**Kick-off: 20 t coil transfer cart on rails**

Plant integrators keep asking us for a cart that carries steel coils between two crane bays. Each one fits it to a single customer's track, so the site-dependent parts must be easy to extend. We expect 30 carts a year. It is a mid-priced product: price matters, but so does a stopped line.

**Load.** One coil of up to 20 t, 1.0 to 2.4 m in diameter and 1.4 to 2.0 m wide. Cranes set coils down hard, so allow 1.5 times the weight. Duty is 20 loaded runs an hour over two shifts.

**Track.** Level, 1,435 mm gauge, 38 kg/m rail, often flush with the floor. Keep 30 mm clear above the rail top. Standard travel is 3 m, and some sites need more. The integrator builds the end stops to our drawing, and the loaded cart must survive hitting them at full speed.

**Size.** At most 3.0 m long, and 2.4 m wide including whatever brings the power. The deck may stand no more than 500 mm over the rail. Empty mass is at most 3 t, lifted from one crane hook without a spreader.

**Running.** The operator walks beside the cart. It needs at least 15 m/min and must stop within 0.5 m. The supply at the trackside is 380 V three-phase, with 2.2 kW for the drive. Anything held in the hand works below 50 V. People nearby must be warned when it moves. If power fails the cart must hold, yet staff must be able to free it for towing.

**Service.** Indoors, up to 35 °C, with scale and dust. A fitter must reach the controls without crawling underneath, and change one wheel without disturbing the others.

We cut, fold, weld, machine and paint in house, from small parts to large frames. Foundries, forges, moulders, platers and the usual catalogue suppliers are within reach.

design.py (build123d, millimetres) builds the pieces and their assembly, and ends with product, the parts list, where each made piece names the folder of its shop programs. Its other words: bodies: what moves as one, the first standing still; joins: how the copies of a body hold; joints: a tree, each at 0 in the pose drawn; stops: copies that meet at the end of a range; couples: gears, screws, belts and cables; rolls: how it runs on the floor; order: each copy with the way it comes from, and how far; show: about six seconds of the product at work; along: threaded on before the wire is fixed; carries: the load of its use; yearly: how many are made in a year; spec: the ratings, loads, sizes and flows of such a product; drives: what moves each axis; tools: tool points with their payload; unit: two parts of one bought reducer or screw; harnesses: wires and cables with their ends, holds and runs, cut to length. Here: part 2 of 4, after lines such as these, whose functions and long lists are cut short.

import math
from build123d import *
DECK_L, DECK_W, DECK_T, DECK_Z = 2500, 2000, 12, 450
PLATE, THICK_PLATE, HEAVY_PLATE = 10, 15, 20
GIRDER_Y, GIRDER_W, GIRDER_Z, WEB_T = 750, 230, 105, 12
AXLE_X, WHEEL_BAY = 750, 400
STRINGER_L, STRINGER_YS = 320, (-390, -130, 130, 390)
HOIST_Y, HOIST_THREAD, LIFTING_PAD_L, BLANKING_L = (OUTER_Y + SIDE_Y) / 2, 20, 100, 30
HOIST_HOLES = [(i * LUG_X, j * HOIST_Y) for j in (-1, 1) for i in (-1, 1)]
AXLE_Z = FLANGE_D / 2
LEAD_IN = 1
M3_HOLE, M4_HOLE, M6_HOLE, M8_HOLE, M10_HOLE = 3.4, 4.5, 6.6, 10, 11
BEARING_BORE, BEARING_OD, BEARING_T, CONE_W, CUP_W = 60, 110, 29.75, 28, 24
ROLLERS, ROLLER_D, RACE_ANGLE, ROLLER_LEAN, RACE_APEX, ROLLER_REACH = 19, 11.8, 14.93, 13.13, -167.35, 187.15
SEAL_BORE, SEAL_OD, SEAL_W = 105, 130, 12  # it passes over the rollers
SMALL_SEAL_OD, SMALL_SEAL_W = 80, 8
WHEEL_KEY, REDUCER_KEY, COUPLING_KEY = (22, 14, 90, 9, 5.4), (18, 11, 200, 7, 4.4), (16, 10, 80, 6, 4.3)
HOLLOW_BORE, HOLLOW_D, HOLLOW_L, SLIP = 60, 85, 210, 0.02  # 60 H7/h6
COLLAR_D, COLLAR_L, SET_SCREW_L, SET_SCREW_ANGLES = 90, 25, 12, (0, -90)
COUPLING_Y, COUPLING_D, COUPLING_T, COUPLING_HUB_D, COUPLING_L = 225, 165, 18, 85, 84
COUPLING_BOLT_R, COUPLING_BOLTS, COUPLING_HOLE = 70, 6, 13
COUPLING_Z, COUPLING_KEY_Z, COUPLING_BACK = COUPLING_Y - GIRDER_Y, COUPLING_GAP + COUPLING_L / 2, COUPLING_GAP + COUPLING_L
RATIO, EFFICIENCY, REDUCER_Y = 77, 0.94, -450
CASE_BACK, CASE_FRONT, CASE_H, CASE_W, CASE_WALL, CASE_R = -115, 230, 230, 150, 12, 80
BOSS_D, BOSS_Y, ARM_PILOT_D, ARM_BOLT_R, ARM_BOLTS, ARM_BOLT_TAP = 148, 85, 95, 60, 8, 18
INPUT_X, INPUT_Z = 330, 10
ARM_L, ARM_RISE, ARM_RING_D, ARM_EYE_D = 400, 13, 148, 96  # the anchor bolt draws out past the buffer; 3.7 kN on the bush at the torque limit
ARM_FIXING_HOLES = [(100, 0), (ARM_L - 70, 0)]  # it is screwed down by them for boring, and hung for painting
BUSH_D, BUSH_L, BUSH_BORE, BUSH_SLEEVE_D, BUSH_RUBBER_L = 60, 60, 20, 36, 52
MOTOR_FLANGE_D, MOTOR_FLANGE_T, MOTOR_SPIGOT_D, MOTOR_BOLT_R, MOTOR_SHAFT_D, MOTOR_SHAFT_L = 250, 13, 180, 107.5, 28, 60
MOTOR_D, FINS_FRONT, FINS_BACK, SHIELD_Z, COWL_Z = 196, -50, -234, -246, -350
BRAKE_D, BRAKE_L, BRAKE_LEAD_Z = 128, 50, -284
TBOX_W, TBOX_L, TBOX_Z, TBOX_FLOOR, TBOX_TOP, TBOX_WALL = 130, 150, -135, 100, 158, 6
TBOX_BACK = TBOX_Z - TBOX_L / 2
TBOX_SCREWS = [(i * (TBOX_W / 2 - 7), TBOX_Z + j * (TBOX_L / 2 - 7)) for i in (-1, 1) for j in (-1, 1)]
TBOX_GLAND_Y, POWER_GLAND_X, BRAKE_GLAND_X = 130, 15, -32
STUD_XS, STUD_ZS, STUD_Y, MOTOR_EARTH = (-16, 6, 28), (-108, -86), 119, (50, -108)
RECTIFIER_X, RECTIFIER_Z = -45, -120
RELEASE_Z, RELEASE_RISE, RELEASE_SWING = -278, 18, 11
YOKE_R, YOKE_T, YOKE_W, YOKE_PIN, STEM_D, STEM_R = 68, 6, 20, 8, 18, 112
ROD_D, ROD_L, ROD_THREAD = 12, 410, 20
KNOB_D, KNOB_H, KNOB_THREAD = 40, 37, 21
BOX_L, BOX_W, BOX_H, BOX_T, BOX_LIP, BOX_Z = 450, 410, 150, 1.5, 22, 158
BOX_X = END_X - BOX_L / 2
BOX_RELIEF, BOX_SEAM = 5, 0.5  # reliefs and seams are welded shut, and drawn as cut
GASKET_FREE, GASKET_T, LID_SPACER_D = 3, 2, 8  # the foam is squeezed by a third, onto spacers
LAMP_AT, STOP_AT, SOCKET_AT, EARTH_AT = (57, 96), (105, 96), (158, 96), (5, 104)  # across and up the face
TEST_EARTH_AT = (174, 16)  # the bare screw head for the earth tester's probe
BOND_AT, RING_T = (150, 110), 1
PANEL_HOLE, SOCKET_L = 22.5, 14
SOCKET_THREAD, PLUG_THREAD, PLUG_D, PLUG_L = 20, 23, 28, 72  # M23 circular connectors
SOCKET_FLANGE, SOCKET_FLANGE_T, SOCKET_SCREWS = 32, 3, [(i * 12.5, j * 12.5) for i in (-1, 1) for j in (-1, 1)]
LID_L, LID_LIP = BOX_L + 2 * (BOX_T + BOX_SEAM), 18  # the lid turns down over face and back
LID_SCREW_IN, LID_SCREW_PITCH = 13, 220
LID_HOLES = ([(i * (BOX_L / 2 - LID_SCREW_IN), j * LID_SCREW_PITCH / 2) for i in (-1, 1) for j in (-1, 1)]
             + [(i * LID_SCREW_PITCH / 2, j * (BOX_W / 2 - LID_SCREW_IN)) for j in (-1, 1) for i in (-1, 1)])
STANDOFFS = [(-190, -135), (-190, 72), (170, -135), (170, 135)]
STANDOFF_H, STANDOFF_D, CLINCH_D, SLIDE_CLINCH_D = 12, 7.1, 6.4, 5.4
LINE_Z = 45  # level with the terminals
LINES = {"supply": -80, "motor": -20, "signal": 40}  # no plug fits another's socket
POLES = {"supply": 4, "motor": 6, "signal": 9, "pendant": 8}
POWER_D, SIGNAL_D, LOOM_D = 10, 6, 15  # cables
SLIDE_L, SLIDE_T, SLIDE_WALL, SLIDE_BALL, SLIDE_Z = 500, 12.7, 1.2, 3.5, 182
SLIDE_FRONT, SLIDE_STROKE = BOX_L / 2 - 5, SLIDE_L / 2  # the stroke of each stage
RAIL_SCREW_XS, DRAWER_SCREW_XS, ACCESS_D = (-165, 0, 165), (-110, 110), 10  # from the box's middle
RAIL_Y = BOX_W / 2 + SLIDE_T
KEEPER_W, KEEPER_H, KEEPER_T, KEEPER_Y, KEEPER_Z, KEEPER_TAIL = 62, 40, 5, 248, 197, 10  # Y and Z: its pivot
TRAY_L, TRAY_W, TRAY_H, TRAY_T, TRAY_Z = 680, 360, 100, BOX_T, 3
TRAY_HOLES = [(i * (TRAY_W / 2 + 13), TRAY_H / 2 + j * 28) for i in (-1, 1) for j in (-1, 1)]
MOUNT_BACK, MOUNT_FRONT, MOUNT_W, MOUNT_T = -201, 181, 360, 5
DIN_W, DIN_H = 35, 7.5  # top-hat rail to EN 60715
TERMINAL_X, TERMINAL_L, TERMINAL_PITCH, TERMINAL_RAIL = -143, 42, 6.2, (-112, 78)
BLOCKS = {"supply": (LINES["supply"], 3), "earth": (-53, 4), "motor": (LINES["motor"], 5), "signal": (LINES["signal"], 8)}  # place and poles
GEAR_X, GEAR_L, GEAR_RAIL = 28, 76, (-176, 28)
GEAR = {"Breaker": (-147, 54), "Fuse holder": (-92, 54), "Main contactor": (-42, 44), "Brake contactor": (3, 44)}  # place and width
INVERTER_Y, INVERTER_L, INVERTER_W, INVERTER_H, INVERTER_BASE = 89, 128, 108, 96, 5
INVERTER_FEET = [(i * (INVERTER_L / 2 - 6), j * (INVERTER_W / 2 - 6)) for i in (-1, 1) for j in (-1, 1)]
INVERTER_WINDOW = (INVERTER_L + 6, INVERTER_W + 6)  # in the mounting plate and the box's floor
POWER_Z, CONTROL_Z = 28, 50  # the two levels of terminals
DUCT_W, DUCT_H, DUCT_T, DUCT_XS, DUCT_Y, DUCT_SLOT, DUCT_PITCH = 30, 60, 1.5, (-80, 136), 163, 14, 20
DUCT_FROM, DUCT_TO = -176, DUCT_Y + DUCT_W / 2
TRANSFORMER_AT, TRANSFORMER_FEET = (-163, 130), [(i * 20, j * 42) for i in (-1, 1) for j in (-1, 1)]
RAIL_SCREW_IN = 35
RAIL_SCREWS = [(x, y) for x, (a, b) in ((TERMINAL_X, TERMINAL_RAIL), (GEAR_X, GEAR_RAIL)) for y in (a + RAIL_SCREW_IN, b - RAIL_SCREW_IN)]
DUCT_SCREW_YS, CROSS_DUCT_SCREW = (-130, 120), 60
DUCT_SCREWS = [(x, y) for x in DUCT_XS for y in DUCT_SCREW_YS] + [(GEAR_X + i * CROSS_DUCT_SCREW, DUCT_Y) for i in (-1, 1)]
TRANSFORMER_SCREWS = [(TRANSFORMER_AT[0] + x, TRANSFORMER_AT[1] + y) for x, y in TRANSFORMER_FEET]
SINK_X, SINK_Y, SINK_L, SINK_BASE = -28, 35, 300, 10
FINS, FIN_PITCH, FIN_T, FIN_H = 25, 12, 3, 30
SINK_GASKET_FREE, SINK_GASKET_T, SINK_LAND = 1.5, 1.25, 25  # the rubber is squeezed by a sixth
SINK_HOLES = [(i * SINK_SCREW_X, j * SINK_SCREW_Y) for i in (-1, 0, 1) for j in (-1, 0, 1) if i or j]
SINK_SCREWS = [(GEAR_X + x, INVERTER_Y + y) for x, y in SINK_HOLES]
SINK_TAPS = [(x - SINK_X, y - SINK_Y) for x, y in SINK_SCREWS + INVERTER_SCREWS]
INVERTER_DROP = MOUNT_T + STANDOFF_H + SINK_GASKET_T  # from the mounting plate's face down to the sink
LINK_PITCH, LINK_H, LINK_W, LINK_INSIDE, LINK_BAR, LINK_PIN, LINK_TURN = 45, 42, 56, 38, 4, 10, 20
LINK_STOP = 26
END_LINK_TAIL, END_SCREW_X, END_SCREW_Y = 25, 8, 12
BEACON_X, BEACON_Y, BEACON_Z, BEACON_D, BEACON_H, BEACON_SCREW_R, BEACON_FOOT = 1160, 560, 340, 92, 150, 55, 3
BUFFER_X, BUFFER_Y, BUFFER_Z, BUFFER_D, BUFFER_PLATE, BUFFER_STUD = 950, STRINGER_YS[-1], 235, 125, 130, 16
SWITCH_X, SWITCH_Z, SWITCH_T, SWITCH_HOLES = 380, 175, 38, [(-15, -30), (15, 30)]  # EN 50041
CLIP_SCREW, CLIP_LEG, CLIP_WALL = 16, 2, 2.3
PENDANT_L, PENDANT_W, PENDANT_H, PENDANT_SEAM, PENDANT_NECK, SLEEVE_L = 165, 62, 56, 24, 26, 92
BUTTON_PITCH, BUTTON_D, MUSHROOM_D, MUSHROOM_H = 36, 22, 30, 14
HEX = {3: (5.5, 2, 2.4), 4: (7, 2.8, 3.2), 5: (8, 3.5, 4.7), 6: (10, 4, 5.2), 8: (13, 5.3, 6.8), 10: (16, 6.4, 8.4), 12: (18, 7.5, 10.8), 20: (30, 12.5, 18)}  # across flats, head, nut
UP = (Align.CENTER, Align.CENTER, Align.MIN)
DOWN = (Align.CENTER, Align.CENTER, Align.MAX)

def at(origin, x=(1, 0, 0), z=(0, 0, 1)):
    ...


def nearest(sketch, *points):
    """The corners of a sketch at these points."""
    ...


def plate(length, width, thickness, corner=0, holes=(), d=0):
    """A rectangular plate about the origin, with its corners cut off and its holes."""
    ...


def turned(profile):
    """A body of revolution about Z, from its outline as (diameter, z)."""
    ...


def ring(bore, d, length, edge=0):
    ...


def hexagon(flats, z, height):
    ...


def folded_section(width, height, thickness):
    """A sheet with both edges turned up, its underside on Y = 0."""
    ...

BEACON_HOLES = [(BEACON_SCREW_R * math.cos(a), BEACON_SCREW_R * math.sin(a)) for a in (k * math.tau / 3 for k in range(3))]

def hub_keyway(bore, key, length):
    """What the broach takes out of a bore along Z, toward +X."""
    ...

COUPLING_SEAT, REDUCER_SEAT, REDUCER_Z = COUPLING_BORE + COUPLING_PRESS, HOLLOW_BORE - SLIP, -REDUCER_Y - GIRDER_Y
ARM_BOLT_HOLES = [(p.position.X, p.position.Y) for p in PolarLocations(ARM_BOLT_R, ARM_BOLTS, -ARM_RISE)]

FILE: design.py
def make_torque_arm():
    lean = math.asin((ARM_RING_D - ARM_EYE_D) / 2 / ARM_L)
    flank = [(x + d / 2 * math.sin(lean), d / 2 * math.cos(lean)) for x, d in ((0, ARM_RING_D), (ARM_L, ARM_EYE_D))]
    with BuildPart() as arm:
        with BuildSketch():
            with BuildLine():
                Line(*flank)
                ThreePointArc(flank[1], (ARM_L + ARM_EYE_D / 2, 0), (flank[1][0], -flank[1][1]))
                Line(*[(x, -y) for x, y in flank])
                ThreePointArc(flank[0], (-ARM_RING_D / 2, 0), (flank[0][0], -flank[0][1]))
            make_face()
        extrude(amount=HEAVY_PLATE, dir=(0, 0, 1))
        Hole(ARM_PILOT_D / 2)
        with Locations((ARM_L, 0)):
            Hole(BUSH_D / 2)
        chamfer([e for w in arm.faces().sort_by(Axis.Z)[-1].inner_wires() for e in w.edges()], LEAD_IN)
        with Locations(*ARM_BOLT_HOLES):
            Hole(M10_HOLE / 2)
        with Locations(*ARM_FIXING_HOLES):
            Hole(M6_HOLE / 2)
    return arm.part


def make_bearing_cup():
    slope = math.tan(math.radians(RACE_ANGLE))
    with BuildPart() as cup:
        Cylinder(BEARING_OD / 2, CUP_W, align=UP)
        fillet(cup.edges().filter_by(GeomType.CIRCLE).sort_by(Axis.Z)[0], 1.5)
        Cone(0.04 - RACE_APEX * slope, 0.04 + (CUP_W - RACE_APEX) * slope, CUP_W, align=UP, mode=Mode.SUBTRACT)
    return cup.part


def make_bearing_cone():
    taper = math.radians(RACE_ANGLE - ROLLER_LEAN)
    slope = math.tan(math.radians(ROLLER_LEAN) - taper)
    roller, low, high = 0.68 * CONE_W, BEARING_T - 0.87 * CONE_W, BEARING_T - 0.19 * CONE_W
    d_low, d_high = [2 * (z - RACE_APEX) * slope + 0.3 for z in (low, high)]
    with BuildPart() as cone:
        add(turned([(BEARING_BORE, BEARING_T - CONE_W), (d_low + 3, BEARING_T - CONE_W), (d_low + 3, low), (d_low, low), (d_high, high),
                    (d_high + 0.7 * ROLLER_D, high), (d_high + 0.7 * ROLLER_D, BEARING_T), (BEARING_BORE + 3, BEARING_T), (BEARING_BORE, BEARING_T - 1.5)]))
        with PolarLocations(0, ROLLERS), Locations(Pos(0, 0, RACE_APEX) * Rot(0, ROLLER_LEAN, 0) * Pos(0, 0, ROLLER_REACH)):
            Cone((ROLLER_REACH - roller / 2) * math.tan(taper), (ROLLER_REACH + roller / 2) * math.tan(taper), roller)
    return cone.part


def lip_seal(bore, d, w):
    """DIN 3760 A, at its fitted size: the air side lies on Z = 0."""
    return turned([(bore + 5, 0), (d - 1.4, 0), (d, 0.1 * w), (d, 0.9 * w), (d - 1.4, w), (d - 5, w), (d - 5, 0.3 * w),
                   (bore + 7, 0.3 * w), (bore + 8, 0.85 * w), (bore + 5, 0.95 * w), (bore, 0.72 * w)])


def make_wheel_seal():
    return lip_seal(SEAL_BORE, SEAL_OD, SEAL_W)


def make_shaft_seal():
    return lip_seal(BEARING_BORE, SMALL_SEAL_OD, SMALL_SEAL_W)


def make_grease_nipple():
    with BuildPart() as nipple:
        add(turned([(2.5, -5.5), (5, -5.5), (6, -5), (6, 3), (4.9, 4.4), (4.9, 5.8), (6.5, 6.8), (6.5, 7.9), (3.2, 10.5), (0, 10.5), (0, 3), (2.5, 3)]))
        add(hexagon(7, 0, 3))
    return nipple.part


def make_relief_valve():  # its sprung cap lifts off the bore
    with BuildPart() as valve:
        add(turned([(3.5, -5.5), (5, -5.5), (6, -5), (6, 6), (5, 6), (5, 6.5), (7, 6.5), (7, 8), (0, 8), (0, 6.5), (3.5, 6.5)]))
        add(hexagon(8, 0, 4))
        Cylinder(1.75, 4, align=UP, mode=Mode.SUBTRACT)
    return valve.part


def parallel_key(key):
    with BuildPart() as part:
        with BuildSketch():
            SlotOverall(key[2], key[0])
        extrude(amount=key[1])
        chamfer(part.edges().group_by(Axis.Z)[0] + part.edges().group_by(Axis.Z)[-1], 0.6)
    return part.part


def make_wheel_key():
    return parallel_key(WHEEL_KEY)


def make_reducer_key():
    return parallel_key(REDUCER_KEY)


def make_coupling_key():
    return parallel_key(COUPLING_KEY)


def make_arm_bush():
    outer, inner = BUSH_RUBBER_L / 2, BUSH_L / 2
    half = [(BUSH_D + 0.04, outer - 1), (BUSH_D - 1, outer), (BUSH_SLEEVE_D, outer), (BUSH_SLEEVE_D, inner), (BUSH_BORE + 0.2, inner)]
    return turned(half + [(d, -z) for d, z in reversed(half)])


def make_buffer():
    return turned([(0, -18), (BUFFER_STUD - 2, -18), (BUFFER_STUD, -17), (BUFFER_STUD, 0), (BUFFER_D, 0), (BUFFER_D, BUFFER_D - 20), (BUFFER_D - 20, BUFFER_D), (0, BUFFER_D)])


# ---------------------------------------------------------------- reducer and brake motor

ARM_SEAT = at((0, -BOSS_Y - HEAVY_PLATE, 0), (-1, 0, 0), (0, 1, 0)) * Rot(0, 0, ARM_RISE)  # on the reducer's case, toward the wheel
MOTOR_SEAT = at((INPUT_X, 0, INPUT_Z), (0, 0, 1), (-1, 0, 0))
YOKE_SEAT = Pos(0, 0, RELEASE_Z) * Rot(0, 0, RELEASE_RISE - 90)  # on the motor: X is the release rod, Y the yoke's pins


def make_reducer_case():  # about the axle, in the cart's directions
    middle, length = (CASE_BACK + CASE_FRONT) / 2, CASE_FRONT - CASE_BACK
    with BuildPart() as case:
        with BuildSketch(Plane.XZ) as outline:
            with Locations((middle, 0)):
                Rectangle(length, CASE_H)
            fillet(outline.vertices().group_by(Axis.X)[0], CASE_R)
            fillet(outline.vertices().group_by(Axis.X)[-1], 20)
        extrude(amount=CASE_W / 2, both=True)
        with Locations(at((0, -BOSS_Y, 0), z=(0, -1, 0))):
            Cylinder(BOSS_D / 2, 2 * BOSS_Y, align=DOWN)
            Cylinder(ARM_PILOT_D / 2 - 0.05, 4, align=UP)
        with Locations(MOTOR_SEAT):  # adapter for the IEC 100 B5 flange
            Cylinder(70, INPUT_X - CASE_FRONT, align=UP)
            Cylinder(MOTOR_FLANGE_D / 2, 18, align=UP)
            Cylinder(MOTOR_SPIGOT_D / 2 + 0.02, 5, align=UP, mode=Mode.SUBTRACT)
            Cylinder(30, 14, align=UP, mode=Mode.SUBTRACT)
            Cylinder(25.05, INPUT_X - CASE_FRONT + CASE_WALL, align=UP, mode=Mode.SUBTRACT)
            with PolarLocations(MOTOR_BOLT_R, 4, 45):
                Hole(6, 18)
        with BuildSketch(Plane.XZ):  # oil room
            offset(outline.sketch_local, -CASE_WALL)
        extrude(amount=CASE_W / 2 - CASE_WALL, both=True, mode=Mode.SUBTRACT)
        Cylinder(HOLLOW_D / 2 + 0.05, 2 * HOLLOW_L, rotation=(90, 0, 0), mode=Mode.SUBTRACT)
        with Locations(ARM_SEAT), Locations(*ARM_BOLT_HOLES):
            Cylinder(5, HEAVY_PLATE + ARM_BOLT_TAP, align=UP, mode=Mode.SUBTRACT)
        with Locations(*[at((170, CASE_W / 2, z), z=(0, 1, 0)) for z in (-85, 0, 85)]):
            add(hexagon(19, 0, 8))  # drain, level and breather plugs
    return case.part


BEVEL_D, BEVEL_Z, PINION_D = 190, 26, 50


def make_reducer_output():
    with BuildPart() as output:
        Cylinder(HOLLOW_D / 2, HOLLOW_L)
        with Locations((0, 0, BEVEL_Z)):
            Cylinder(BEVEL_D / 2, 35, align=UP)
        Hole(HOLLOW_BORE / 2)
        chamfer(output.edges().filter_by(GeomType.CIRCLE), LEAD_IN)
        add(hub_keyway(HOLLOW_BORE, REDUCER_KEY, HOLLOW_L), mode=Mode.SUBTRACT)
    return output.part


def make_reducer_input():  # on the motor's axis
    with BuildPart() as shaft:
        add(turned([(MOTOR_SHAFT_D + 0.04, 8), (56, 8), (56, 13.9), (50, 13.9), (50, 112.1), (56, 112.1), (56, 118), (35, 118), (35, 235), (PINION_D, 235), (PINION_D, 275), (0, 275),
                    (0, MOTOR_SHAFT_L + 3), (MOTOR_SHAFT_D + 0.04, MOTOR_SHAFT_L + 3)]))
        Box(8, 17.3, MOTOR_SHAFT_L + 3, align=(Align.CENTER, Align.MIN, Align.MIN), mode=Mode.SUBTRACT)
    return shaft.part


def on_tbox(x, y, z):
    """A place that looks out of the motor's terminal box."""
    return at((x, y, z), z=(0, 1, 0))


def make_motor_stator():
    with BuildPart() as stator:
        with BuildSketch(Plane.XY.offset(FINS_BACK)):
            Circle(MOTOR_D / 2 - 12)
            with PolarLocations(MOTOR_D / 2 - 8, 30):
                Rectangle(16, 3.5)
        extrude(amount=FINS_FRONT - FINS_BACK)
        add(turned([(0, SHIELD_Z), (160, SHIELD_Z), (160, FINS_FRONT), (180, FINS_FRONT), (180, -MOTOR_FLANGE_T), (MOTOR_FLANGE_D, -MOTOR_FLANGE_T),
                    (MOTOR_FLANGE_D, 0), (MOTOR_SPIGOT_D, 0), (MOTOR_SPIGOT_D, 3), (MOTOR_SPIGOT_D - 2, 4), (0, 4)]))
        with PolarLocations(MOTOR_BOLT_R, 4, 45):
            Hole(7, MOTOR_FLANGE_T)
        with Locations(on_tbox(0, TBOX_TOP, TBOX_Z)):
            Box(TBOX_W, TBOX_L, TBOX_TOP - 80, align=DOWN)
            Box(TBOX_W - 2 * TBOX_WALL, TBOX_L - 2 * TBOX_WALL, TBOX_TOP - TBOX_FLOOR, align=DOWN, mode=Mode.SUBTRACT)
        with Locations(*[on_tbox(x, TBOX_TOP, z) for x, z in TBOX_SCREWS]):
            Box(14, 14, TBOX_TOP - TBOX_FLOOR, align=DOWN)
            Hole(2.5, 10)
        for x, d in ((POWER_GLAND_X, 20), (BRAKE_GLAND_X, 16)):
            with Locations((x, TBOX_GLAND_Y, TBOX_BACK)):
                Hole(d / 2, TBOX_WALL)
        add(turned([(0, -225), (150, -225), (150, -205), (99, -205), (99, -75), (150, -75), (150, -40), (0, -40)]), mode=Mode.SUBTRACT)  # rotor room
        Hole(MOTOR_SHAFT_D / 2 + 0.05)
    return stator.part


def make_motor_rotor():
    with BuildPart() as rotor:
        add(turned([(0, COWL_Z + 12), (40, COWL_Z + 12), (40, COWL_Z + 40), (20, COWL_Z + 40), (20, SHIELD_Z), (MOTOR_SHAFT_D, SHIELD_Z), (MOTOR_SHAFT_D, -224.9),
                    (36, -224.9), (36, -205), (98, -205), (98, -75), (36, -75), (36, -40.1), (MOTOR_SHAFT_D, -40.1),
                    (MOTOR_SHAFT_D, MOTOR_SHAFT_L - 1), (MOTOR_SHAFT_D - 2, MOTOR_SHAFT_L), (0, MOTOR_SHAFT_L)]))
        with Locations((0, MOTOR_SHAFT_D / 2, MOTOR_SHAFT_L / 2 + 2)):
            Box(8, 6, 50)  # key
        with Locations((0, 0, COWL_Z + 26)), PolarLocations(48, 7):
            Box(64, 3, 28)  # fan
    return rotor.part


def make_brake_disc():
    with BuildPart() as disc:
        with Locations((0, 0, SHIELD_Z - 9.1)):
            add(ring(20, 100, 9))
    return disc.part


def make_brake_magnet():  # coil body with its sprung armature plate
    with BuildPart() as magnet:
        add(turned([(35, SHIELD_Z - BRAKE_L), (BRAKE_D, SHIELD_Z - BRAKE_L), (BRAKE_D, SHIELD_Z - 17), (BRAKE_D - 4, SHIELD_Z - 17), (BRAKE_D - 4, SHIELD_Z - 9.2), (35, SHIELD_Z - 9.2)]))
        with Locations((0, 0, SHIELD_Z)), PolarLocations(56, 3, 30):
            Cylinder(5, 10, align=DOWN)
        with Locations(*[YOKE_SEAT * at((0, s * BRAKE_D / 2, 0), z=(0, s, 0)) for s in (-1, 1)]):
            Hole(YOKE_PIN / 2 + 0.05, YOKE_PIN)
        with Locations(YOKE_SEAT * Pos(YOKE_R, 0, YOKE_W / 2)):
            Box(2 * YOKE_T, STEM_D, 4, align=UP)  # the yoke's rest
    return magnet.part


def make_release_yoke():
    with BuildPart() as yoke:
        with BuildSketch():
            Circle(YOKE_R + YOKE_T)
            Circle(YOKE_R, mode=Mode.SUBTRACT)
            split(bisect_by=Plane.YZ.offset(-YOKE_W / 2))
        extrude(amount=YOKE_W / 2, both=True)
        with Locations(*[at((0, s * (BRAKE_D / 2 - YOKE_PIN + 0.1), 0), z=(0, s, 0)) for s in (-1, 1)]):
            Cylinder(YOKE_PIN / 2, 2 * YOKE_PIN, align=UP)
        with Locations(at((STEM_R, 0, 0), (0, 1, 0), (1, 0, 0))):
            Cylinder(STEM_D / 2, STEM_R - YOKE_R - YOKE_T / 2, align=DOWN)
            Hole(ROD_D / 2, ROD_THREAD + 2)  # M12
    return yoke.part


def make_release_rod():  # M12 at both ends
    with BuildPart() as rod:
        Cylinder(ROD_D / 2, ROD_L, align=UP)
        chamfer(rod.edges().filter_by(GeomType.CIRCLE), LEAD_IN)
    return rod.part


def make_release_knob():
    with BuildPart() as knob:
        with Locations((0, 0, KNOB_H - KNOB_D / 2)):
            Sphere(KNOB_D / 2)
        split(bisect_by=Plane.XY)
        Cylinder(ROD_D / 2, KNOB_THREAD + 1, align=UP, mode=Mode.SUBTRACT)
    return knob.part


def make_fan_cowl():
    with BuildPart() as cowl:
        add(turned([(0, COWL_Z), (MOTOR_D - 16, COWL_Z), (MOTOR_D, COWL_Z + 8), (MOTOR_D, FINS_BACK), (MOTOR_D - 4, FINS_BACK),
                    (MOTOR_D - 4, COWL_Z + 9), (MOTOR_D - 18, COWL_Z + 2), (0, COWL_Z + 2)]))
        with Locations((0, 0, COWL_Z)), PolarLocations(55, 18):
            Box(52, 7, 6, mode=Mode.SUBTRACT)  # air grille
        with Locations(on_tbox(0, MOTOR_D / 2 - 1, BRAKE_LEAD_Z)):
            Cylinder(9, 8)  # grommet for the brake's lead
            Hole(5, 8)
        with Locations(YOKE_SEAT * Pos(MOTOR_D / 2, 0, -10)):
            Box(STEM_D, STEM_D + 3, STEM_D + 23, mode=Mode.SUBTRACT)  # slot for the hand release
    return cowl.part


def make_terminal_lid():
    return plate(TBOX_W, TBOX_L, 3, 3, [(x, z - TBOX_Z) for x, z in TBOX_SCREWS], 5.5)


def make_motor_terminals():  # six M5 studs and the earth stud, the far row linked in star
    with BuildPart() as board:
        with Locations(on_tbox(STUD_XS[1] + 8, TBOX_FLOOR, sum(STUD_ZS) / 2)):
            Box(86, 42, STUD_Y - TBOX_FLOOR - 4, align=UP)
        with Locations(*[on_tbox(x, STUD_Y, z) for x, z in [(x, z) for x in STUD_XS for z in STUD_ZS] + [MOTOR_EARTH]]):
            add(hexagon(10, -4, 4))
            Cylinder(2.5, 12, align=UP)
            add(hexagon(8, 2.5, 4))
        with Locations(on_tbox(STUD_XS[1], STUD_Y, STUD_ZS[1])):
            Box(STUD_XS[2] - STUD_XS[0] + 10, 9, 2.5, align=UP)
    return board.part


def make_brake_rectifier():
    with BuildPart() as block:
        with Locations((RECTIFIER_X, TBOX_FLOOR, RECTIFIER_Z)):
            Box(22, 44, 42, align=(Align.CENTER, Align.MIN, Align.MIN))
        with Locations((RECTIFIER_X, TBOX_GLAND_Y - 2, RECTIFIER_Z)), GridLocations(9, 18, 2, 2):
            Hole(2, 8)
    return block.part


# ---------------------------------------------------------------- electric box


SIDE_LIP_L = BOX_L - 2 * (BOX_LIP + BOX_SEAM)
FACE_HOLES = ([(*LAMP_AT, PANEL_HOLE), (*STOP_AT, PANEL_HOLE), (*SOCKET_AT, SOCKET_THREAD + 0.3), (*EARTH_AT, 5.5), (*TEST_EARTH_AT, 5.5)]
              + [(SOCKET_AT[0] + y, SOCKET_AT[1] + z, M3_HOLE) for y, z in SOCKET_SCREWS])
BACK_HOLES = [(y, LINE_Z, SOCKET_THREAD + 0.3) for y in LINES.values()] + [(*BOND_AT, 5.5)] + [(y, TRAY_Z + z, CLINCH_D) for y, z in TRAY_HOLES]
FLOOR_HOLES = [(x, y, STANDOFF_D) for x, y in STANDOFFS] + [(x, y, 5.5) for x, y in SINK_SCREWS]
SIDE_HOLES = [(x, SLIDE_Z - BOX_Z) for x in DRAWER_SCREW_XS]


def box_inside():
    with BuildSketch() as inside, Locations((0, BOX_H / 2)):
        RectangleRounded(BOX_L - 2 * BOX_T, BOX_H - 2 * BOX_T, BOX_T)
    return inside.sketch


def inverter_window():
    with BuildSketch() as window, Locations((GEAR_X, INVERTER_Y)):
        RectangleRounded(*INVERTER_WINDOW, 3)
    return window.sketch


def make_box_body():  # face, floor and back with their inward lips, folded from one blank
    with BuildPart() as box:
        with BuildSketch(Plane.XZ):
            with Locations((0, BOX_H / 2)):
                RectangleRounded(BOX_L, BOX_H, 2 * BOX_T)
            add(box_inside(), mode=Mode.SUBTRACT)
            with Locations((0, BOX_H)):
                Rectangle(BOX_L - 2 * BOX_LIP, 4 * BOX_T, mode=Mode.SUBTRACT)
        extrude(amount=BOX_W / 2, both=True)
        for x, holes in ((BOX_L / 2, FACE_HOLES), (-BOX_L / 2, BACK_HOLES)):
            for y, z, d in holes:
                with Locations(at((x, y, z), (0, 1, 0), (1, 0, 0))):
                    Hole(d / 2, BOX_T)
        for x, y, d in FLOOR_HOLES:
            with Locations((x, y)):
                Hole(d / 2, BOX_T)
        with Locations((0, 0, BOX_H)), Locations(*LID_HOLES):
            Hole(CLINCH_D / 2, BOX_T)
        extrude(inverter_window(), BOX_T, mode=Mode.SUBTRACT)
    return box.part

def side_wall(lip):
    """The outline of a side, with the tongue for its lip reaching this high."""
    with BuildSketch() as wall:
        add(box_inside())
        with Locations((0, BOX_H)):
            Rectangle(SIDE_LIP_L + 2 * BOX_T, 2 * BOX_RELIEF, mode=Mode.SUBTRACT)  # bend reliefs
        with Locations((0, lip)):
            Rectangle(SIDE_LIP_L, BOX_H / 2, align=(Align.CENTER, Align.MAX))
        with Locations(*SIDE_HOLES):
            Circle(SLIDE_CLINCH_D / 2, mode=Mode.SUBTRACT)
    return wall.sketch


def make_box_side():  # its outer face lies on Z = 0, and Y is up
    with BuildPart() as side:
        extrude(side_wall(BOX_H - 2 * BOX_T), BOX_T)
        with BuildSketch(Plane.YZ) as lip:
            Polygon((BOX_H - BOX_RELIEF, 0), (BOX_H, 0), (BOX_H, BOX_LIP), (BOX_H - BOX_T, BOX_LIP), (BOX_H - BOX_T, BOX_T), (BOX_H - BOX_RELIEF, BOX_T), align=None)
            fillet(nearest(lip, (BOX_H, 0)), 2 * BOX_T)
            fillet(nearest(lip, (BOX_H - BOX_T, BOX_T)), BOX_T)
        extrude(amount=SIDE_LIP_L / 2, both=True)
        with Locations(at((0, BOX_H, LID_SCREW_IN), z=(0, 1, 0))), GridLocations(LID_SCREW_PITCH, 0, 2, 1):
            Hole(CLINCH_D / 2, BOX_T)
    return side.part


def make_box_lid():  # it lies on its top
    with BuildPart() as lid:
        with BuildSketch(Plane.XZ):
            add(folded_section(LID_L, LID_LIP, BOX_T))
        extrude(amount=BOX_W / 2, both=True)
        with Locations(*LID_HOLES):
            Hole(3)
    return lid.part


def make_lid_gasket():
    with BuildPart() as gasket:
        add(plate(BOX_L - 4, BOX_W - 4, GASKET_FREE, 2, LID_HOLES, LID_SPACER_D))
        Box(BOX_L - 2 * BOX_LIP, BOX_W - 2 * BOX_LIP, GASKET_FREE, align=UP, mode=Mode.SUBTRACT)
    return gasket.part


SLIDE_MEMBERS = ((45, 0, 10.9), (37.4, 3.6, 11.3), (29.8, SLIDE_T, 5.2))  # outer, middle and inner: height, Z of the back, Z of the edges
SLIDE_TRACK_Z, SLIDE_LUG = 7.6, 10


def slide_tracks(stage, x):
    """The two rows of balls between a member and the next."""
    y = (SLIDE_MEMBERS[stage][0] + SLIDE_MEMBERS[stage + 1][0] - 2 * SLIDE_WALL) / 4
    return Locations(*[at((x, s * y, SLIDE_TRACK_Z), (0, 1, 0), (1, 0, 0)) for s in (-1, 1)])


def slide_member(n, screws, lugs):
    """A channel along X, with Z from the rail toward the box. lugs: (how far behind the front, from Z, to Z) of the stops that end a stroke."""
    height, back, edge = SLIDE_MEMBERS[n]
    length, middle = SLIDE_L - n * SLIDE_WALL, (back + edge) / 2
    with BuildPart() as member:
        with BuildSketch(Plane.YZ.offset(SLIDE_FRONT - length)), Locations((0, middle)):
            Rectangle(height, abs(edge - back))
            with Locations((0, math.copysign(SLIDE_WALL, edge - back))):
                Rectangle(height - 2 * SLIDE_WALL, abs(edge - back), mode=Mode.SUBTRACT)
        extrude(amount=length)
        if edge > back:
            with Locations((SLIDE_FRONT - length + SLIDE_WALL / 2, 0, back)):
                Box(SLIDE_WALL, 15, 8.8, align=UP)  # the next member shuts against it
        for behind, low, high in lugs:
            with Locations((SLIDE_FRONT - behind - SLIDE_LUG / 2, 0, low)), GridLocations(0, 20, 1, 2):
                Box(SLIDE_LUG, 4, high - low, align=UP)
        for x in RAIL_SCREW_XS + DRAWER_SCREW_XS:
            with Locations((x, 0)):
                Hole((M4_HOLE if x in screws else ACCESS_D) / 2)
        if screws:
            with slide_tracks(n // 2, 0):
                Cylinder(SLIDE_BALL / 2 + 0.05, 2 * SLIDE_L, mode=Mode.SUBTRACT)
    return member.part


def make_slide_outer():
    return slide_member(0, RAIL_SCREW_XS, [(0, 1, 3.3)])


def make_slide_middle():
    with BuildPart() as member:
        add(slide_member(1, (), [(SLIDE_STROKE + SLIDE_LUG, 1.5, 4), (0, 4, 10)]))
        for stage, behind in enumerate((0.75, 0.25)):
            with slide_tracks(stage, SLIDE_FRONT - behind * SLIDE_L):
                Cylinder(SLIDE_BALL / 2, 0.44 * SLIDE_L)
    return member.part


def make_slide_inner():
    return slide_member(2, DRAWER_SCREW_XS, [(SLIDE_STROKE + SLIDE_LUG, 6, 12)])


def make_mounting_plate():
    with BuildPart() as mount:
        with BuildSketch(), Locations(((MOUNT_BACK + MOUNT_FRONT) / 2, 0)):
            RectangleRounded(MOUNT_FRONT - MOUNT_BACK, MOUNT_W, 4)
        extrude(amount=MOUNT_T)
        extrude(inverter_window(), MOUNT_T, mode=Mode.SUBTRACT)
        with Locations(*STANDOFFS):
            Hole(3)
        with Locations(*RAIL_SCREWS, *DUCT_SCREWS, *TRANSFORMER_SCREWS):
            Hole(2.5)  # M5
    return mount.part


def sink_section():
    """A stock comb profile, its back on Y = 0."""
    with BuildSketch() as section:
        Rectangle((FINS - 1) * FIN_PITCH + FIN_T, SINK_BASE, align=(Align.CENTER, Align.MAX))
        with GridLocations(FIN_PITCH, 0, FINS, 1):
            Rectangle(FIN_T, SINK_BASE + FIN_H, align=(Align.CENTER, Align.MAX))
    return section.sketch


def make_heat_sink():  # about 0.5 K/W in still air
    with BuildPart() as sink:
        with BuildSketch(Plane.YZ):
            add(sink_section())
        extrude(amount=SINK_L / 2, both=True)
        with Locations(*SINK_TAPS):
            Hole(2.5, SINK_BASE)  # M5
    return sink.part


def make_sink_gasket():
    with BuildPart() as gasket:
        add(plate(*[size + 2 * SINK_LAND for size in INVERTER_WINDOW], SINK_GASKET_FREE, 2, SINK_HOLES, 5.5))
        Box(*INVERTER_WINDOW, SINK_GASKET_FREE, align=UP, mode=Mode.SUBTRACT)
    return gasket.part


def din_rail(start, stop):
    half = [(13.5, 0), (13.5, DIN_H - 1), (DIN_W / 2, DIN_H - 1), (DIN_W / 2, DIN_H), (12.5, DIN_H), (12.5, 1)]
    with BuildPart() as rail:
        with BuildSketch(Plane.XZ.offset(-stop)):
            Polygon(*half, *[(-x, z) for x, z in reversed(half)], align=None)
        extrude(amount=stop - start)
        with Locations((0, start + RAIL_SCREW_IN), (0, stop - RAIL_SCREW_IN)):
            Hole(2.75)
    return rail.part


def make_terminal_rail():
    return din_rail(*TERMINAL_RAIL)


def make_gear_rail():
    return din_rail(*GEAR_RAIL)


# Rows of terminals on the switchgear: device, side (+X or -X), level, pitch, terminal marks
ROWS = {"Q1 in": ("Breaker", -1, POWER_Z, 18, "1 3 5"), "Q1 out": ("Breaker", 1, POWER_Z, 18, "2 4 6"),
        "FU in": ("Fuse holder", 1, POWER_Z, 18, "1 3 5"), "FU out": ("Fuse holder", -1, POWER_Z, 18, "2 4 6"),
        "KM0 in": ("Main contactor", 1, POWER_Z, 12, "1 3 5"), "KM0 out": ("Main contactor", -1, POWER_Z, 12, "2 4 6"),
        "KM0 coil": ("Main contactor", 1, CONTROL_Z, 9, "A1 A2 13 14"),
        "KM1 in": ("Brake contactor", -1, POWER_Z, 12, "1 3"), "KM1 out": ("Brake contactor", 1, POWER_Z, 12, "2 4"),
        "KM1 coil": ("Brake contactor", -1, CONTROL_Z, 9, "A1 A2 13 14"),
        "U1 in": ("Inverter", 1, POWER_Z, 10, "L1 L2 L3"), "U1 out": ("Inverter", -1, POWER_Z, 10, "U V W PE"),
        "U1 inputs": ("Inverter", -1, CONTROL_Z, 7, "24V DI1 DI2"), "U1 relay": ("Inverter", 1, CONTROL_Z, 7, "RA RC")}


def spread(count, pitch):
    return [(k - (count - 1) / 2) * pitch for k in range(count)]


def rail_device(length, width, shoulder, nose, height, rows):
    """A housing that snaps on the rail, with a raised nose and rows (side, level, pitch, count) of screw terminals."""
    with BuildPart() as device:
        with BuildSketch(Plane.XZ):
            with Locations((0, 3)):
                Rectangle(length, shoulder - 3, align=(Align.CENTER, Align.MIN))
                Rectangle(nose, height - 3, align=(Align.CENTER, Align.MIN))
            foot = [(DIN_W / 2 + 1, 3), (DIN_W / 2 - 0.5, DIN_H - 1.05), (DIN_W / 2 + 0.05, DIN_H - 1.05), (DIN_W / 2 + 0.05, DIN_H)]
            Polygon(*foot, *[(-x, z) for x, z in reversed(foot)], align=None, mode=Mode.SUBTRACT)
        extrude(amount=width / 2, both=True)
        for side, level, pitch, count in rows:
            with Locations(*[at((side * length / 2, y, level), (0, 1, 0), (1, 0, 0)) for y in spread(count, pitch)]):
                Hole(2.3, 9)
            with Locations(*[(side * (length / 2 - (4 if level == POWER_Z else 11)), y, shoulder) for y in spread(count, pitch)]):
                Hole(2.4, 4)  # screw wells
    return device.part


def rows_of(name):
    return [(*row[1:4], len(row[4].split())) for row in ROWS.values() if row[0] == name]


def switchgear(name, height, poles, knob):
    """A device of the front row, with a lever, carrier or dial on each pole."""
    width = GEAR[name][1]
    with BuildPart() as device:
        add(rail_device(GEAR_L, width, 60, 45, height, rows_of(name)))
        with Locations((0, 0, height)), GridLocations(0, width / poles, 1, poles):
            Box(*knob, align=UP)
    return device.part


def make_breaker():
    return switchgear("Breaker", 76, 3, (10, 16, 10))


def make_fuse_holder():
    return switchgear("Fuse holder", 68, 3, (36, 14, 4))


def make_main_contactor():
    return switchgear("Main contactor", 92, 1, (12, 24, 3))


def make_brake_contactor():
    return switchgear("Brake contactor", 80, 1, (12, 24, 3))


def make_inverter():  # its cold plate lies on the heat sink, in heat paste
    with BuildPart() as inverter:
        with Locations((0, 0, -INVERTER_DROP)):
            Box(INVERTER_L, INVERTER_W, INVERTER_H + INVERTER_DROP, align=UP)
        with Locations((0, 0, INVERTER_BASE - INVERTER_DROP)), Locations(*INVERTER_FEET):
            Box(16, 16, INVERTER_H + INVERTER_DROP, align=UP, mode=Mode.SUBTRACT)
            Hole(2.75)
        with Locations((0, 0, INVERTER_H)):
            Box(60, 50, 4, align=UP)  # keypad
        for side, level, pitch, count in rows_of("Inverter"):
            with Locations(*[at((side * INVERTER_L / 2, y, level), (0, 1, 0), (1, 0, 0)) for y in spread(count, pitch)]):
                Hole(2.3, 9)
    return inverter.part


def terminals(name):
    poles = BLOCKS[name][1]
    with BuildPart() as block:
        add(rail_device(TERMINAL_L, poles * TERMINAL_PITCH, 42, 14, 47, [(side, POWER_Z, TERMINAL_PITCH, poles) for side in (-1, 1)]))
        with Locations((0, 0, 47)), GridLocations(0, TERMINAL_PITCH, 1, poles - 1):
            Box(TERMINAL_L, 0.4, 12, mode=Mode.SUBTRACT)
    return block.part


TRANSFORMER_FACE, TRANSFORMER_PITCH = 36, 9
TRANSFORMER_ROWS = {"T1 in": (POWER_Z, "0 380"), "T1 out": (CONTROL_Z, "E 0 36")}  # E is a second clamp of the 0 V end, for its earth wire


def make_transformer():
    with BuildPart() as transformer:
        add(plate(56, 96, 2, 3, TRANSFORMER_FEET, 5.5))
        Box(30, 72, 74, align=UP)  # core
        with BuildSketch(Plane.XY.offset(14)):
            RectangleRounded(64, 48, 10)  # windings
        extrude(amount=46)
        with Locations((TRANSFORMER_FACE - 6, 0, (POWER_Z + CONTROL_Z) / 2)):
            Box(12, 28, 36)
        with Locations(*[at((TRANSFORMER_FACE, y, z), (0, 1, 0), (1, 0, 0)) for z, marks in TRANSFORMER_ROWS.values() for y in spread(len(marks.split()), TRANSFORMER_PITCH)]):
            Hole(2.3, 9)
    return transformer.part


def duct(start, stop, slots, screws):
    """Slotted wiring duct along Y."""
    with BuildPart() as part:
        with BuildSketch(Plane.XZ.offset(-stop)):
            Rectangle(DUCT_W, DUCT_H, align=(Align.CENTER, Align.MIN))
            with Locations((0, DUCT_H - 1)):
                Rectangle(DUCT_W + 1.6, 2)  # beads for the cover
            with Locations((0, DUCT_T)):
                Rectangle(DUCT_W - 2 * DUCT_T, DUCT_H, align=(Align.CENTER, Align.MIN), mode=Mode.SUBTRACT)
        extrude(amount=stop - start)
        with Locations(*[(0, y, 10) for y in slots]):
            Box(2 * DUCT_W, DUCT_SLOT, DUCT_H, align=UP, mode=Mode.SUBTRACT)
        with Locations(*[(0, y) for y in screws]):
            Hole(2.75)
    return part.part


def duct_cover(start, stop):
    half = [(DUCT_W / 2 + 0.85, 0), (DUCT_W / 2 + 0.85, -2.05), (DUCT_W / 2 + 0.05, -2.05), (DUCT_W / 2 + 1, -4.5), (DUCT_W / 2 + 2, -4.5), (DUCT_W / 2 + 2, DUCT_T)]
    with BuildPart() as cover:
        with BuildSketch(Plane.XZ.offset(-stop)):
            Polygon(*half, *[(-x, z) for x, z in reversed(half)], align=None)
        extrude(amount=stop - start)
    return cover.part


DUCT_SLOTS = [DUCT_Y - k * DUCT_PITCH for k in range(17)]
CROSS_DUCT = (DUCT_XS[1] - DUCT_XS[0] - DUCT_W) / 2 - 3


def make_wiring_duct():
    with BuildPart() as part:
        add(duct(DUCT_FROM, DUCT_TO, DUCT_SLOTS, DUCT_SCREW_YS))
        with Locations((0, DUCT_Y - 3, 10)):
            Box(2 * DUCT_W, DUCT_W + 14, DUCT_H, align=UP, mode=Mode.SUBTRACT)  # fingers broken out at the corner
    return part.part


def make_cross_duct():
    return duct(-CROSS_DUCT, CROSS_DUCT, spread(7, DUCT_PITCH), (-CROSS_DUCT_SCREW, CROSS_DUCT_SCREW))


def make_duct_cover():
    return duct_cover(DUCT_FROM, DUCT_TO)


def make_cross_duct_cover():
    return duct_cover(-CROSS_DUCT, CROSS_DUCT)


LAMP_DEPTH, STOP_DEPTH, SOCKET_DEPTH = 42, 47, 16


def make_lamp_body():
    with BuildPart() as body:
        add(turned([(0, -LAMP_DEPTH), (21, -LAMP_DEPTH), (22, 1 - LAMP_DEPTH), (22, 0), (29, 0), (29, 3), (16, 3), (16, 0), (17, 0), (17, -2), (0, -2)]))
        with Locations((0, 0, -LAMP_DEPTH)), GridLocations(11, 0, 2, 1):
            Hole(2.3, 9)
    return body.part


def make_lamp_lens():
    with BuildPart() as lens:
        add(turned([(0, -2), (17, -2), (17, 0), (16, 0), (16, 3), (27, 3), (27, 12), (0, 12)]))  # its bead sits behind the body's neck
        fillet(lens.edges().filter_by(GeomType.CIRCLE).sort_by(Axis.Z)[-1], 4)
    return lens.part


def make_stop_body():
    return turned([(0, -13), (21, -13), (22, -12), (22, 0), (29.5, 0), (29.5, 10), (27.5, 11), (18.3, 11), (18.3, 5), (0, 5)])


def make_stop_mushroom():
    with BuildPart() as head:
        add(turned([(0, 10), (18.2, 10), (18.2, 20), (40, 20), (40, 36), (0, 36)]))
        fillet(head.edges().filter_by(GeomType.CIRCLE).sort_by(Axis.Z)[-1], 9)
    return head.part


def make_stop_contact():
    with BuildPart() as block:
        with Locations((0, 0, -13)):
            Box(29.5, 29.5, 6, align=DOWN)
            Box(38, 10, STOP_DEPTH - 13, align=DOWN)
        with Locations((0, 0, -STOP_DEPTH)), GridLocations(22, 0, 2, 1):
            Hole(2.3, 9)
    return block.part


def panel_nut(thread, flats):
    with BuildPart() as part:
        add(hexagon(flats, -BOX_T - 5, 5))
        Hole(thread / 2, 10)
    return part.part


def make_panel_nut():
    return panel_nut(22, 27)


def make_socket_nut():
    return panel_nut(SOCKET_THREAD, 24)


def socket(contacts, pins=False):
    """A front-mounted panel connector with solder cups; the side that is live when unplugged has sleeves."""
    mount, coupling = SOCKET_THREAD, PLUG_THREAD
    with BuildPart() as part:
        add(turned([(0, -SOCKET_DEPTH), (mount - 3, -SOCKET_DEPTH), (mount - 3, -10), (mount, -9), (mount, 0), (mount + 6, 0), (mount + 6, SOCKET_FLANGE_T),
                    (coupling, SOCKET_FLANGE_T), (coupling, SOCKET_L), (coupling - 3, SOCKET_L), (coupling - 3, 4), (0, 4)]))
        if not pins:
            Cylinder(coupling / 2 - 2, SOCKET_L - 1, align=UP)
        with Locations((0, 0, SOCKET_L - 1)), PolarLocations(coupling / 5, contacts):
            Cylinder(0.75, SOCKET_L - 5, align=DOWN, mode=Mode.ADD if pins else Mode.SUBTRACT)
    return part.part


def socket_flange(thickness):
    with BuildPart() as flange:
        add(plate(SOCKET_FLANGE, SOCKET_FLANGE, thickness, 1, SOCKET_SCREWS, M3_HOLE))
        Hole(SOCKET_THREAD / 2)
    return flange.part


def make_pendant_socket():
    with BuildPart() as part:
        add(socket(POLES["pendant"]))
        add(socket_flange(SOCKET_FLANGE_T))
    return part.part


def plug(cable):
    d, length = PLUG_D, PLUG_L
    with BuildPart() as part:
        add(turned([(PLUG_THREAD, 5), (d, 5), (d, 20), (0.86 * d, 21), (0.86 * d, length - 24), (cable + 6, length - 16), (cable + 6, length), (cable, length),
                    (cable, length - 1), (0, length - 1), (0, SOCKET_L), (PLUG_THREAD, SOCKET_L)]))
        with Locations((0, 0, 12)), PolarLocations(d / 2 + 0.5, 16):
            Cylinder(1, 20, mode=Mode.SUBTRACT)  # grip of the coupling ring
    return part.part


def make_pendant_plug():
    with BuildPart() as part:
        add(plug(POWER_D))
        with Locations((0, 0, PLUG_L - 6)), GridLocations(20, 0, 2, 1):
            Box(8, 9, 9)  # ears of the cable clamp
    return part.part


def gland(thread, flats, height, cable):
    """Screwed down on its cable."""
    with BuildPart() as part:
        add(turned([(0, -8), (thread - 1.4, -8), (thread, -7), (thread, 7), (flats - 1, 7), (flats - 1, height - 6), (cable + 5, height), (0, height)]))
        add(hexagon(flats, 0, 6))
        add(hexagon(flats, 7.5, 9))
        Hole(cable / 2)
    return part.part


POWER_GLAND_H, SIGNAL_GLAND_H = 27, 23


def make_power_gland():
    return gland(20, 25, POWER_GLAND_H, POWER_D)


def make_signal_gland():
    return gland(16, 19, SIGNAL_GLAND_H, SIGNAL_D)


# ---------------------------------------------------------------- fittings


def p_clip(cable):
    """The cable runs along X; the screw is at +Y."""
    with BuildPart() as clip:
        with BuildSketch(Plane.YZ):
            Rectangle(CLIP_SCREW + 6, CLIP_LEG, align=Align.MIN)
            with Locations((0, cable / 2 + CLIP_WALL)):
                Circle(cable / 2 + CLIP_WALL)
                Circle(cable / 2, mode=Mode.SUBTRACT)
        extrude(amount=6, both=True)
        with Locations((0, CLIP_SCREW)):
            Hole(2.65)
    return clip.part


def make_power_clip():
    return p_clip(POWER_D)


def make_signal_clip():
    return p_clip(SIGNAL_D)


def make_twin_clip():
    return p_clip(2 * SIGNAL_D)


def make_loom_clip():
    return p_clip(LOOM_D)


BEACON_BASE_H, BEACON_LEAD_Z = 45, 28


def make_beacon_base():
    with BuildPart() as base:
        Cylinder(BEACON_SCREW_R + 7, BEACON_FOOT, align=UP)
        Cylinder(BEACON_D / 2 + 2, BEACON_BASE_H, align=UP)
        with Locations(*BEACON_HOLES):
            Hole(2.75)
        with Locations((0, 0, 25)), PolarLocations(BEACON_D / 2 + 2, 5, 60, 60):
            Box(6, 3, 24, mode=Mode.SUBTRACT)  # sounder slots
    return base.part


def make_tow_beacon_base():  # it holds the cells; the button looks out under the end plate's waist
    with BuildPart() as base:
        add(make_beacon_base())
        with Locations(Rot(0, 0, 45) * at((BEACON_D / 2, 0, 38), (0, 1, 0), (1, 0, 0))):
            Cylinder(5, 10, align=UP)
    return base.part


def make_beacon_dome():
    with BuildPart() as dome:
        with Locations((0, 0, BEACON_BASE_H)):
            Cylinder(BEACON_D / 2, BEACON_H - BEACON_BASE_H, align=UP)
        fillet(dome.edges().group_by(Axis.Z)[-1], 28)
        offset(amount=-2.5, openings=dome.faces().sort_by(Axis.Z)[0])
    return dome.part


SWITCH_TOP, SWITCH_PIVOT, SWITCH_LEVER = 58, -55, 50


def make_limit_switch():  # Z stands off the pad, Y is up
    with BuildPart() as switch:
        add(plate(42, 76, SWITCH_T, 2, SWITCH_HOLES, 5.3))
        with Locations((0, SWITCH_PIVOT + 1, 4)):
            Box(30, 32, SWITCH_T - 4, align=UP)
        with Locations(at((0, SWITCH_TOP, SWITCH_T / 2), z=(0, 1, 0))):
            add(hexagon(19, -20, 20))  # its gland
        with Locations((0, SWITCH_PIVOT, SWITCH_T)):
            Hole(4.05, 15)
    return switch.part


def make_switch_lever():
    with BuildPart() as lever:
        with BuildSketch(Plane.XY.offset(SWITCH_T + 1)), Locations((0, SWITCH_PIVOT - SWITCH_LEVER / 2)):
            SlotCenterToCenter(SWITCH_LEVER, 14, rotation=90)
        extrude(amount=6)
        with Locations((0, SWITCH_PIVOT, SWITCH_T + 1)):
            Cylinder(4, 16, align=DOWN)
        with Locations((0, SWITCH_PIVOT - SWITCH_LEVER, SWITCH_T + 7)):
            Cylinder(9, 8, align=UP)  # roller
    return lever.part


def pendant_shell(keep):
    """The pendant's case lies on its back; the cable leaves toward +X."""
    with BuildPart() as shell:
        Box(PENDANT_L, PENDANT_W, PENDANT_H, align=UP)
        fillet(shell.edges(), 7)
        with BuildSketch(Plane.YZ.offset(PENDANT_L / 2 - 2)), Locations((0, PENDANT_H / 2)):
            RectangleRounded(46, 44, 8)
        extrude(amount=PENDANT_NECK + 2, taper=8)
        with Locations((0, 0, 4)):
            Box(PENDANT_L - 12, PENDANT_W - 24, PENDANT_H - 12, align=UP, mode=Mode.SUBTRACT)
        with Locations((0, 0, PENDANT_SEAM)), GridLocations(PENDANT_L / 2 - 14, PENDANT_W - 6, 3, 2):
            Cylinder(6.5, 16)  # screw bosses, with a scallop above and below
            with Locations((0, 0, 8 + PENDANT_H / 2), (0, 0, -8 - PENDANT_H / 2)):
                Cylinder(6, PENDANT_H, mode=Mode.SUBTRACT)
            with Locations((0, 0, 8)):
                Cylinder(3.5, 2.5, align=UP)
        with Locations((0, 0, PENDANT_H)), GridLocations(BUTTON_PITCH, 0, 4, 1):
            CounterBoreHole(BUTTON_D / 2, BUTTON_D / 2 + 3, 3, 10)
        split(bisect_by=Plane.XY.offset(PENDANT_SEAM), keep=keep)
    return shell.part


def make_pendant_back():
    return pendant_shell(Keep.BOTTOM)


def make_pendant_front():
    return pendant_shell(Keep.TOP)


*BUTTON_XS, MUSHROOM_X = spread(4, BUTTON_PITCH)


def make_pendant_buttons():  # reverse, forward and start on their contact block
    with BuildPart() as buttons:
        with Locations((0, 0, PENDANT_H - 8)):
            Box(4 * BUTTON_PITCH, 34, 28, align=DOWN)
            with Locations(*[(x, 0) for x in BUTTON_XS]):
                Cylinder(BUTTON_D / 2 - 0.1, 9, align=UP)
        fillet(buttons.edges().group_by(Axis.Z)[-1], 1.5)
    return buttons.part


def make_pendant_mushroom():  # the operator's emergency stop: it latches, and a twist frees it
    with BuildPart() as head:
        add(turned([(0, -8), (BUTTON_D - 0.2, -8), (BUTTON_D - 0.2, 5), (MUSHROOM_D, 5), (MUSHROOM_D, MUSHROOM_H), (0, MUSHROOM_H)]))
        fillet(head.edges().filter_by(GeomType.CIRCLE).sort_by(Axis.Z)[-1], 5)
    return head.part


def make_pendant_sleeve():
    return turned([(0, 0), (22, 0), (19, SLEEVE_L - 2), (16, SLEEVE_L), (POWER_D, SLEEVE_L), (POWER_D, 5), (0, 5)])


CHEEK_T = (LINK_W - LINK_INSIDE) / 4


def link_cheeks(inner, outer):
    """Both side plates of a link. inner and outer: where each layer starts and stops along X; a layer that stops on a pin is round there."""
    with BuildPart() as cheeks:
        for (start, stop), pin, y in ((inner, 0, LINK_INSIDE / 2), (outer, LINK_PITCH, LINK_INSIDE / 2 + CHEEK_T)):
            with BuildSketch(Plane.XZ.offset(y)):
                with Locations((start, 0)):
                    Rectangle(stop - start, LINK_H, align=(Align.MIN, Align.CENTER))
                if pin in (start, stop):
                    with Locations((pin, 0)):
                        Circle(LINK_H / 2)
                        Circle(LINK_PIN / 2 + (0 if pin else 0.1), mode=Mode.SUBTRACT)
                if not start < LINK_PITCH - pin < stop:
                    with Locations((LINK_PITCH - pin, 0)):
                        Circle(LINK_H / 2 + 0.4, mode=Mode.SUBTRACT)  # room for the next link
            extrude(amount=CHEEK_T)
        mirror(about=Plane.XZ)
    return cheeks.part


LINK_GAP = LINK_H / 2 * math.tan(math.radians(LINK_STOP / 2))  # the links' bars meet at the tightest bend


def make_chain_link():
    with BuildPart() as link:
        add(link_cheeks((0, LINK_PITCH - LINK_GAP), (LINK_GAP, LINK_PITCH)))
        with Locations(*[(LINK_PITCH / 2, 0, s * (LINK_H - LINK_BAR) / 2) for s in (-1, 1)]):
            Box(LINK_PITCH - 2 * LINK_GAP, LINK_INSIDE, LINK_BAR)
    return link.part


def end_link(cheeks, pin, way):
    """An end connector, with a floor to screw down and a clamp for the cable. Its tail lies that way from the pin it lacks."""
    with BuildPart() as link:
        add(cheeks)
        with Locations((pin + way * (END_LINK_TAIL - 22), 0, -LINK_H / 2)):
            Box(44, LINK_INSIDE, LINK_BAR, align=UP)
        with Locations(at((pin + way * (END_LINK_TAIL - 6), 0, 0), (0, 1, 0), (1, 0, 0))):
            Box(LINK_INSIDE, LINK_H, 12)
            Hole(POWER_D / 2, 6)
        with Locations((pin - way * END_SCREW_X, 0, -LINK_H / 2)), GridLocations(0, 2 * END_SCREW_Y, 1, 2):
            Hole(3.3, LINK_BAR)
    return link.part


def make_chain_head():
    return end_link(link_cheeks((-END_LINK_TAIL, LINK_PITCH - LINK_GAP), (-END_LINK_TAIL, LINK_PITCH)), 0, -1)


def make_chain_anchor():
    return end_link(link_cheeks((0, LINK_PITCH + END_LINK_TAIL), (LINK_GAP, LINK_PITCH + END_LINK_TAIL)), LINK_PITCH, 1)


def make_chain_pin():
    return turned([(0, -2 * CHEEK_T), (LINK_PIN - 1, -2 * CHEEK_T), (LINK_PIN, 0.5 - 2 * CHEEK_T), (LINK_PIN, 0), (LINK_PIN - 1, 0.5), (0, 0.5)])


# ---------------------------------------------------------------- fasteners


def shank(d, length):
    return [(0, -length), (d - 1.2, -length), (d, 0.6 - length)]


def hex_bolt(d, length):
    with BuildPart() as bolt:
        add(turned(shank(d, length) + [(d, 0), (0, 0)]))
        add(hexagon(HEX[d][0], 0, HEX[d][1]))
    return bolt.part


def socket_screw(d, length, head, key, depth):
    """head: its outline from the shank to the top."""
    with BuildPart() as screw:
        add(turned(shank(d, length) + head + [(0, head[-1][1])]))
        add(hexagon(key, head[-1][1] - depth, depth), mode=Mode.SUBTRACT)
    return screw.part


def pan_screw(length, d=5):
    head, height = {3: (5.6, 2.4), 5: (9.5, 3.7)}[d]
    with BuildPart() as screw:
        add(turned(shank(d, length) + [(d, 0), (head, 0), (head, 0.45 * height), (0.6 * head, height), (0, height)]))
        with Locations((0, 0, height)), PolarLocations(0, 2, 0, 180):
            Box(head / 2, d / 5, height, mode=Mode.SUBTRACT)
    return screw.part


def hex_nut(d, insert=0):
    with BuildPart() as nut:
        add(hexagon(HEX[d][0], 0, HEX[d][2]))
        if insert:
            Cylinder(0.46 * HEX[d][0], HEX[d][2] + insert, align=UP)
        Hole(d / 2)
    return nut.part


def make_cover_screw():
    return socket_screw(10, 30, [(10, 0), (16, 0), (16, 9), (14.2, 10)], 8, 5.5)


def make_coupling_bolt():
    with BuildPart() as bolt:
        add(hex_bolt(12, 55))
        add(turned([(0, -32), (12, -32), (COUPLING_HOLE, -30), (COUPLING_HOLE, 0), (0, 0)]))
    return bolt.part


def make_keeper_pivot():
    return socket_screw(4, 8, [(4, -2), (3, -2), (3, 0), (5, 0), (5, KEEPER_T + 1), (9, KEEPER_T + 1), (9, KEEPER_T + 5)], 2.5, 2.4)


def make_keeper_stop():
    return socket_screw(5, 8, [(5, 0), (8.5, 0), (8.5, 5)], 4, 2.8)


def make_slide_screw():
    return socket_screw(4, 12, [(4, 0), (7.6, 0), (6.8, 0.9), (3.4, 2.2)], 2.5, 1.3)


EARTH_NUT_H, LOCK_WASHER_T = 5, 1.2


def make_earth_nut():
    with BuildPart() as nut:
        add(turned([(0, 0), (11.8, 0), (11.8, 1), (7.8, 1.8), (0, 1.8)]))
        add(hexagon(HEX[5][0], 0, EARTH_NUT_H))
        Hole(2.5)
    return nut.part


def make_set_screw():
    return socket_screw(10, SET_SCREW_L, [(10, 0)], 5, 4.7)


def make_blanking_screw():
    return socket_screw(HOIST_THREAD, BLANKING_L, [(HOIST_THREAD, 0)], 10, 11.7)


def make_switch_screw():
    return socket_screw(5, 45, [(5, 0), (8.5, 0), (8.5, 5)], 4, 2.8)


def button_screw():
    return socket_screw(6, 20, [(6, 0), (10.5, 0), (9.5, 1.3), (4.6, 3.3)], 4, 2)


def clinch_nut(d, hole, body):
    return turned([(d, -0.9), (hole, -0.9), (hole, 0), (body, 0), (body, 2), (d, 2)])


# ---------------------------------------------------------------- places

SIDES = (-1, 1)
BOTH_ENDS = (Rot(0, 0, 0), Rot(0, 0, 180))  # the frame is alike when turned end for end
FLIP = Rot(180, 0, 0)


def lengthwise(x, y, z):
    """An upright plate along the rails, its thickness toward -Y."""
    return at((x, y, z), z=(0, -1, 0))


def crosswise(x, y, z):
    """An upright plate across the rails, its thickness toward +X."""
    return at((x, y, z), (0, 1, 0), (1, 0, 0))


WEDGES = [Pos(0, 0, DECK_Z) * turn for turn in BOTH_ENDS]
HOIST_SEATS = [Pos(x, y, DECK_Z) for x, y in HOIST_HOLES]
STRINGERS = [(end, bay, y) for end in (0, 1) for bay, ys in enumerate((STRINGER_YS, STRINGER_YS[1:-1])) for y in ys]  # in the end bays, the buffer gussets are the outer ones
HUBS = [at((i * AXLE_X, s * GIRDER_Y, AXLE_Z), (-s, 0, 0), (0, s, 0)) for i in SIDES for s in SIDES]  # the driven pair first
SEATS = HUBS + [hub * Rot(0, 180, 0) for hub in HUBS]  # four outer bearings, four inner ones
CENTRE = at((-AXLE_X, 0, AXLE_Z), (-1, 0, 0), (0, 1, 0))
COUPLINGS = [hub * Pos(0, 0, COUPLING_Z) for hub in HUBS[:2]] + [CENTRE * Pos(0, 0, -COUPLING_Y), CENTRE * Pos(0, 0, COUPLING_Y) * FLIP]  # two rigid halves, two geared
REDUCER, HOLLOW = Pos(-AXLE_X, REDUCER_Y, AXLE_Z), HUBS[0] * Pos(0, 0, REDUCER_Z)
COLLARS = [HOLLOW * Rot(0, a, 0) * Pos(0, 0, HOLLOW_L / 2) for a in (0, 180)]
MOTOR = REDUCER * MOTOR_SEAT
YOKE = MOTOR * YOKE_SEAT
ROD = YOKE * crosswise(STEM_R - ROD_THREAD, 0, 0)
GUARD = Pos(-AXLE_X, 0, AXLE_Z)
PIN = REDUCER * ARM_SEAT * Pos(ARM_L, 0, HEAVY_PLATE / 2)
SLIDES = [at((BOX_X, s * RAIL_Y, SLIDE_Z), z=(0, -s, 0)) for s in SIDES]
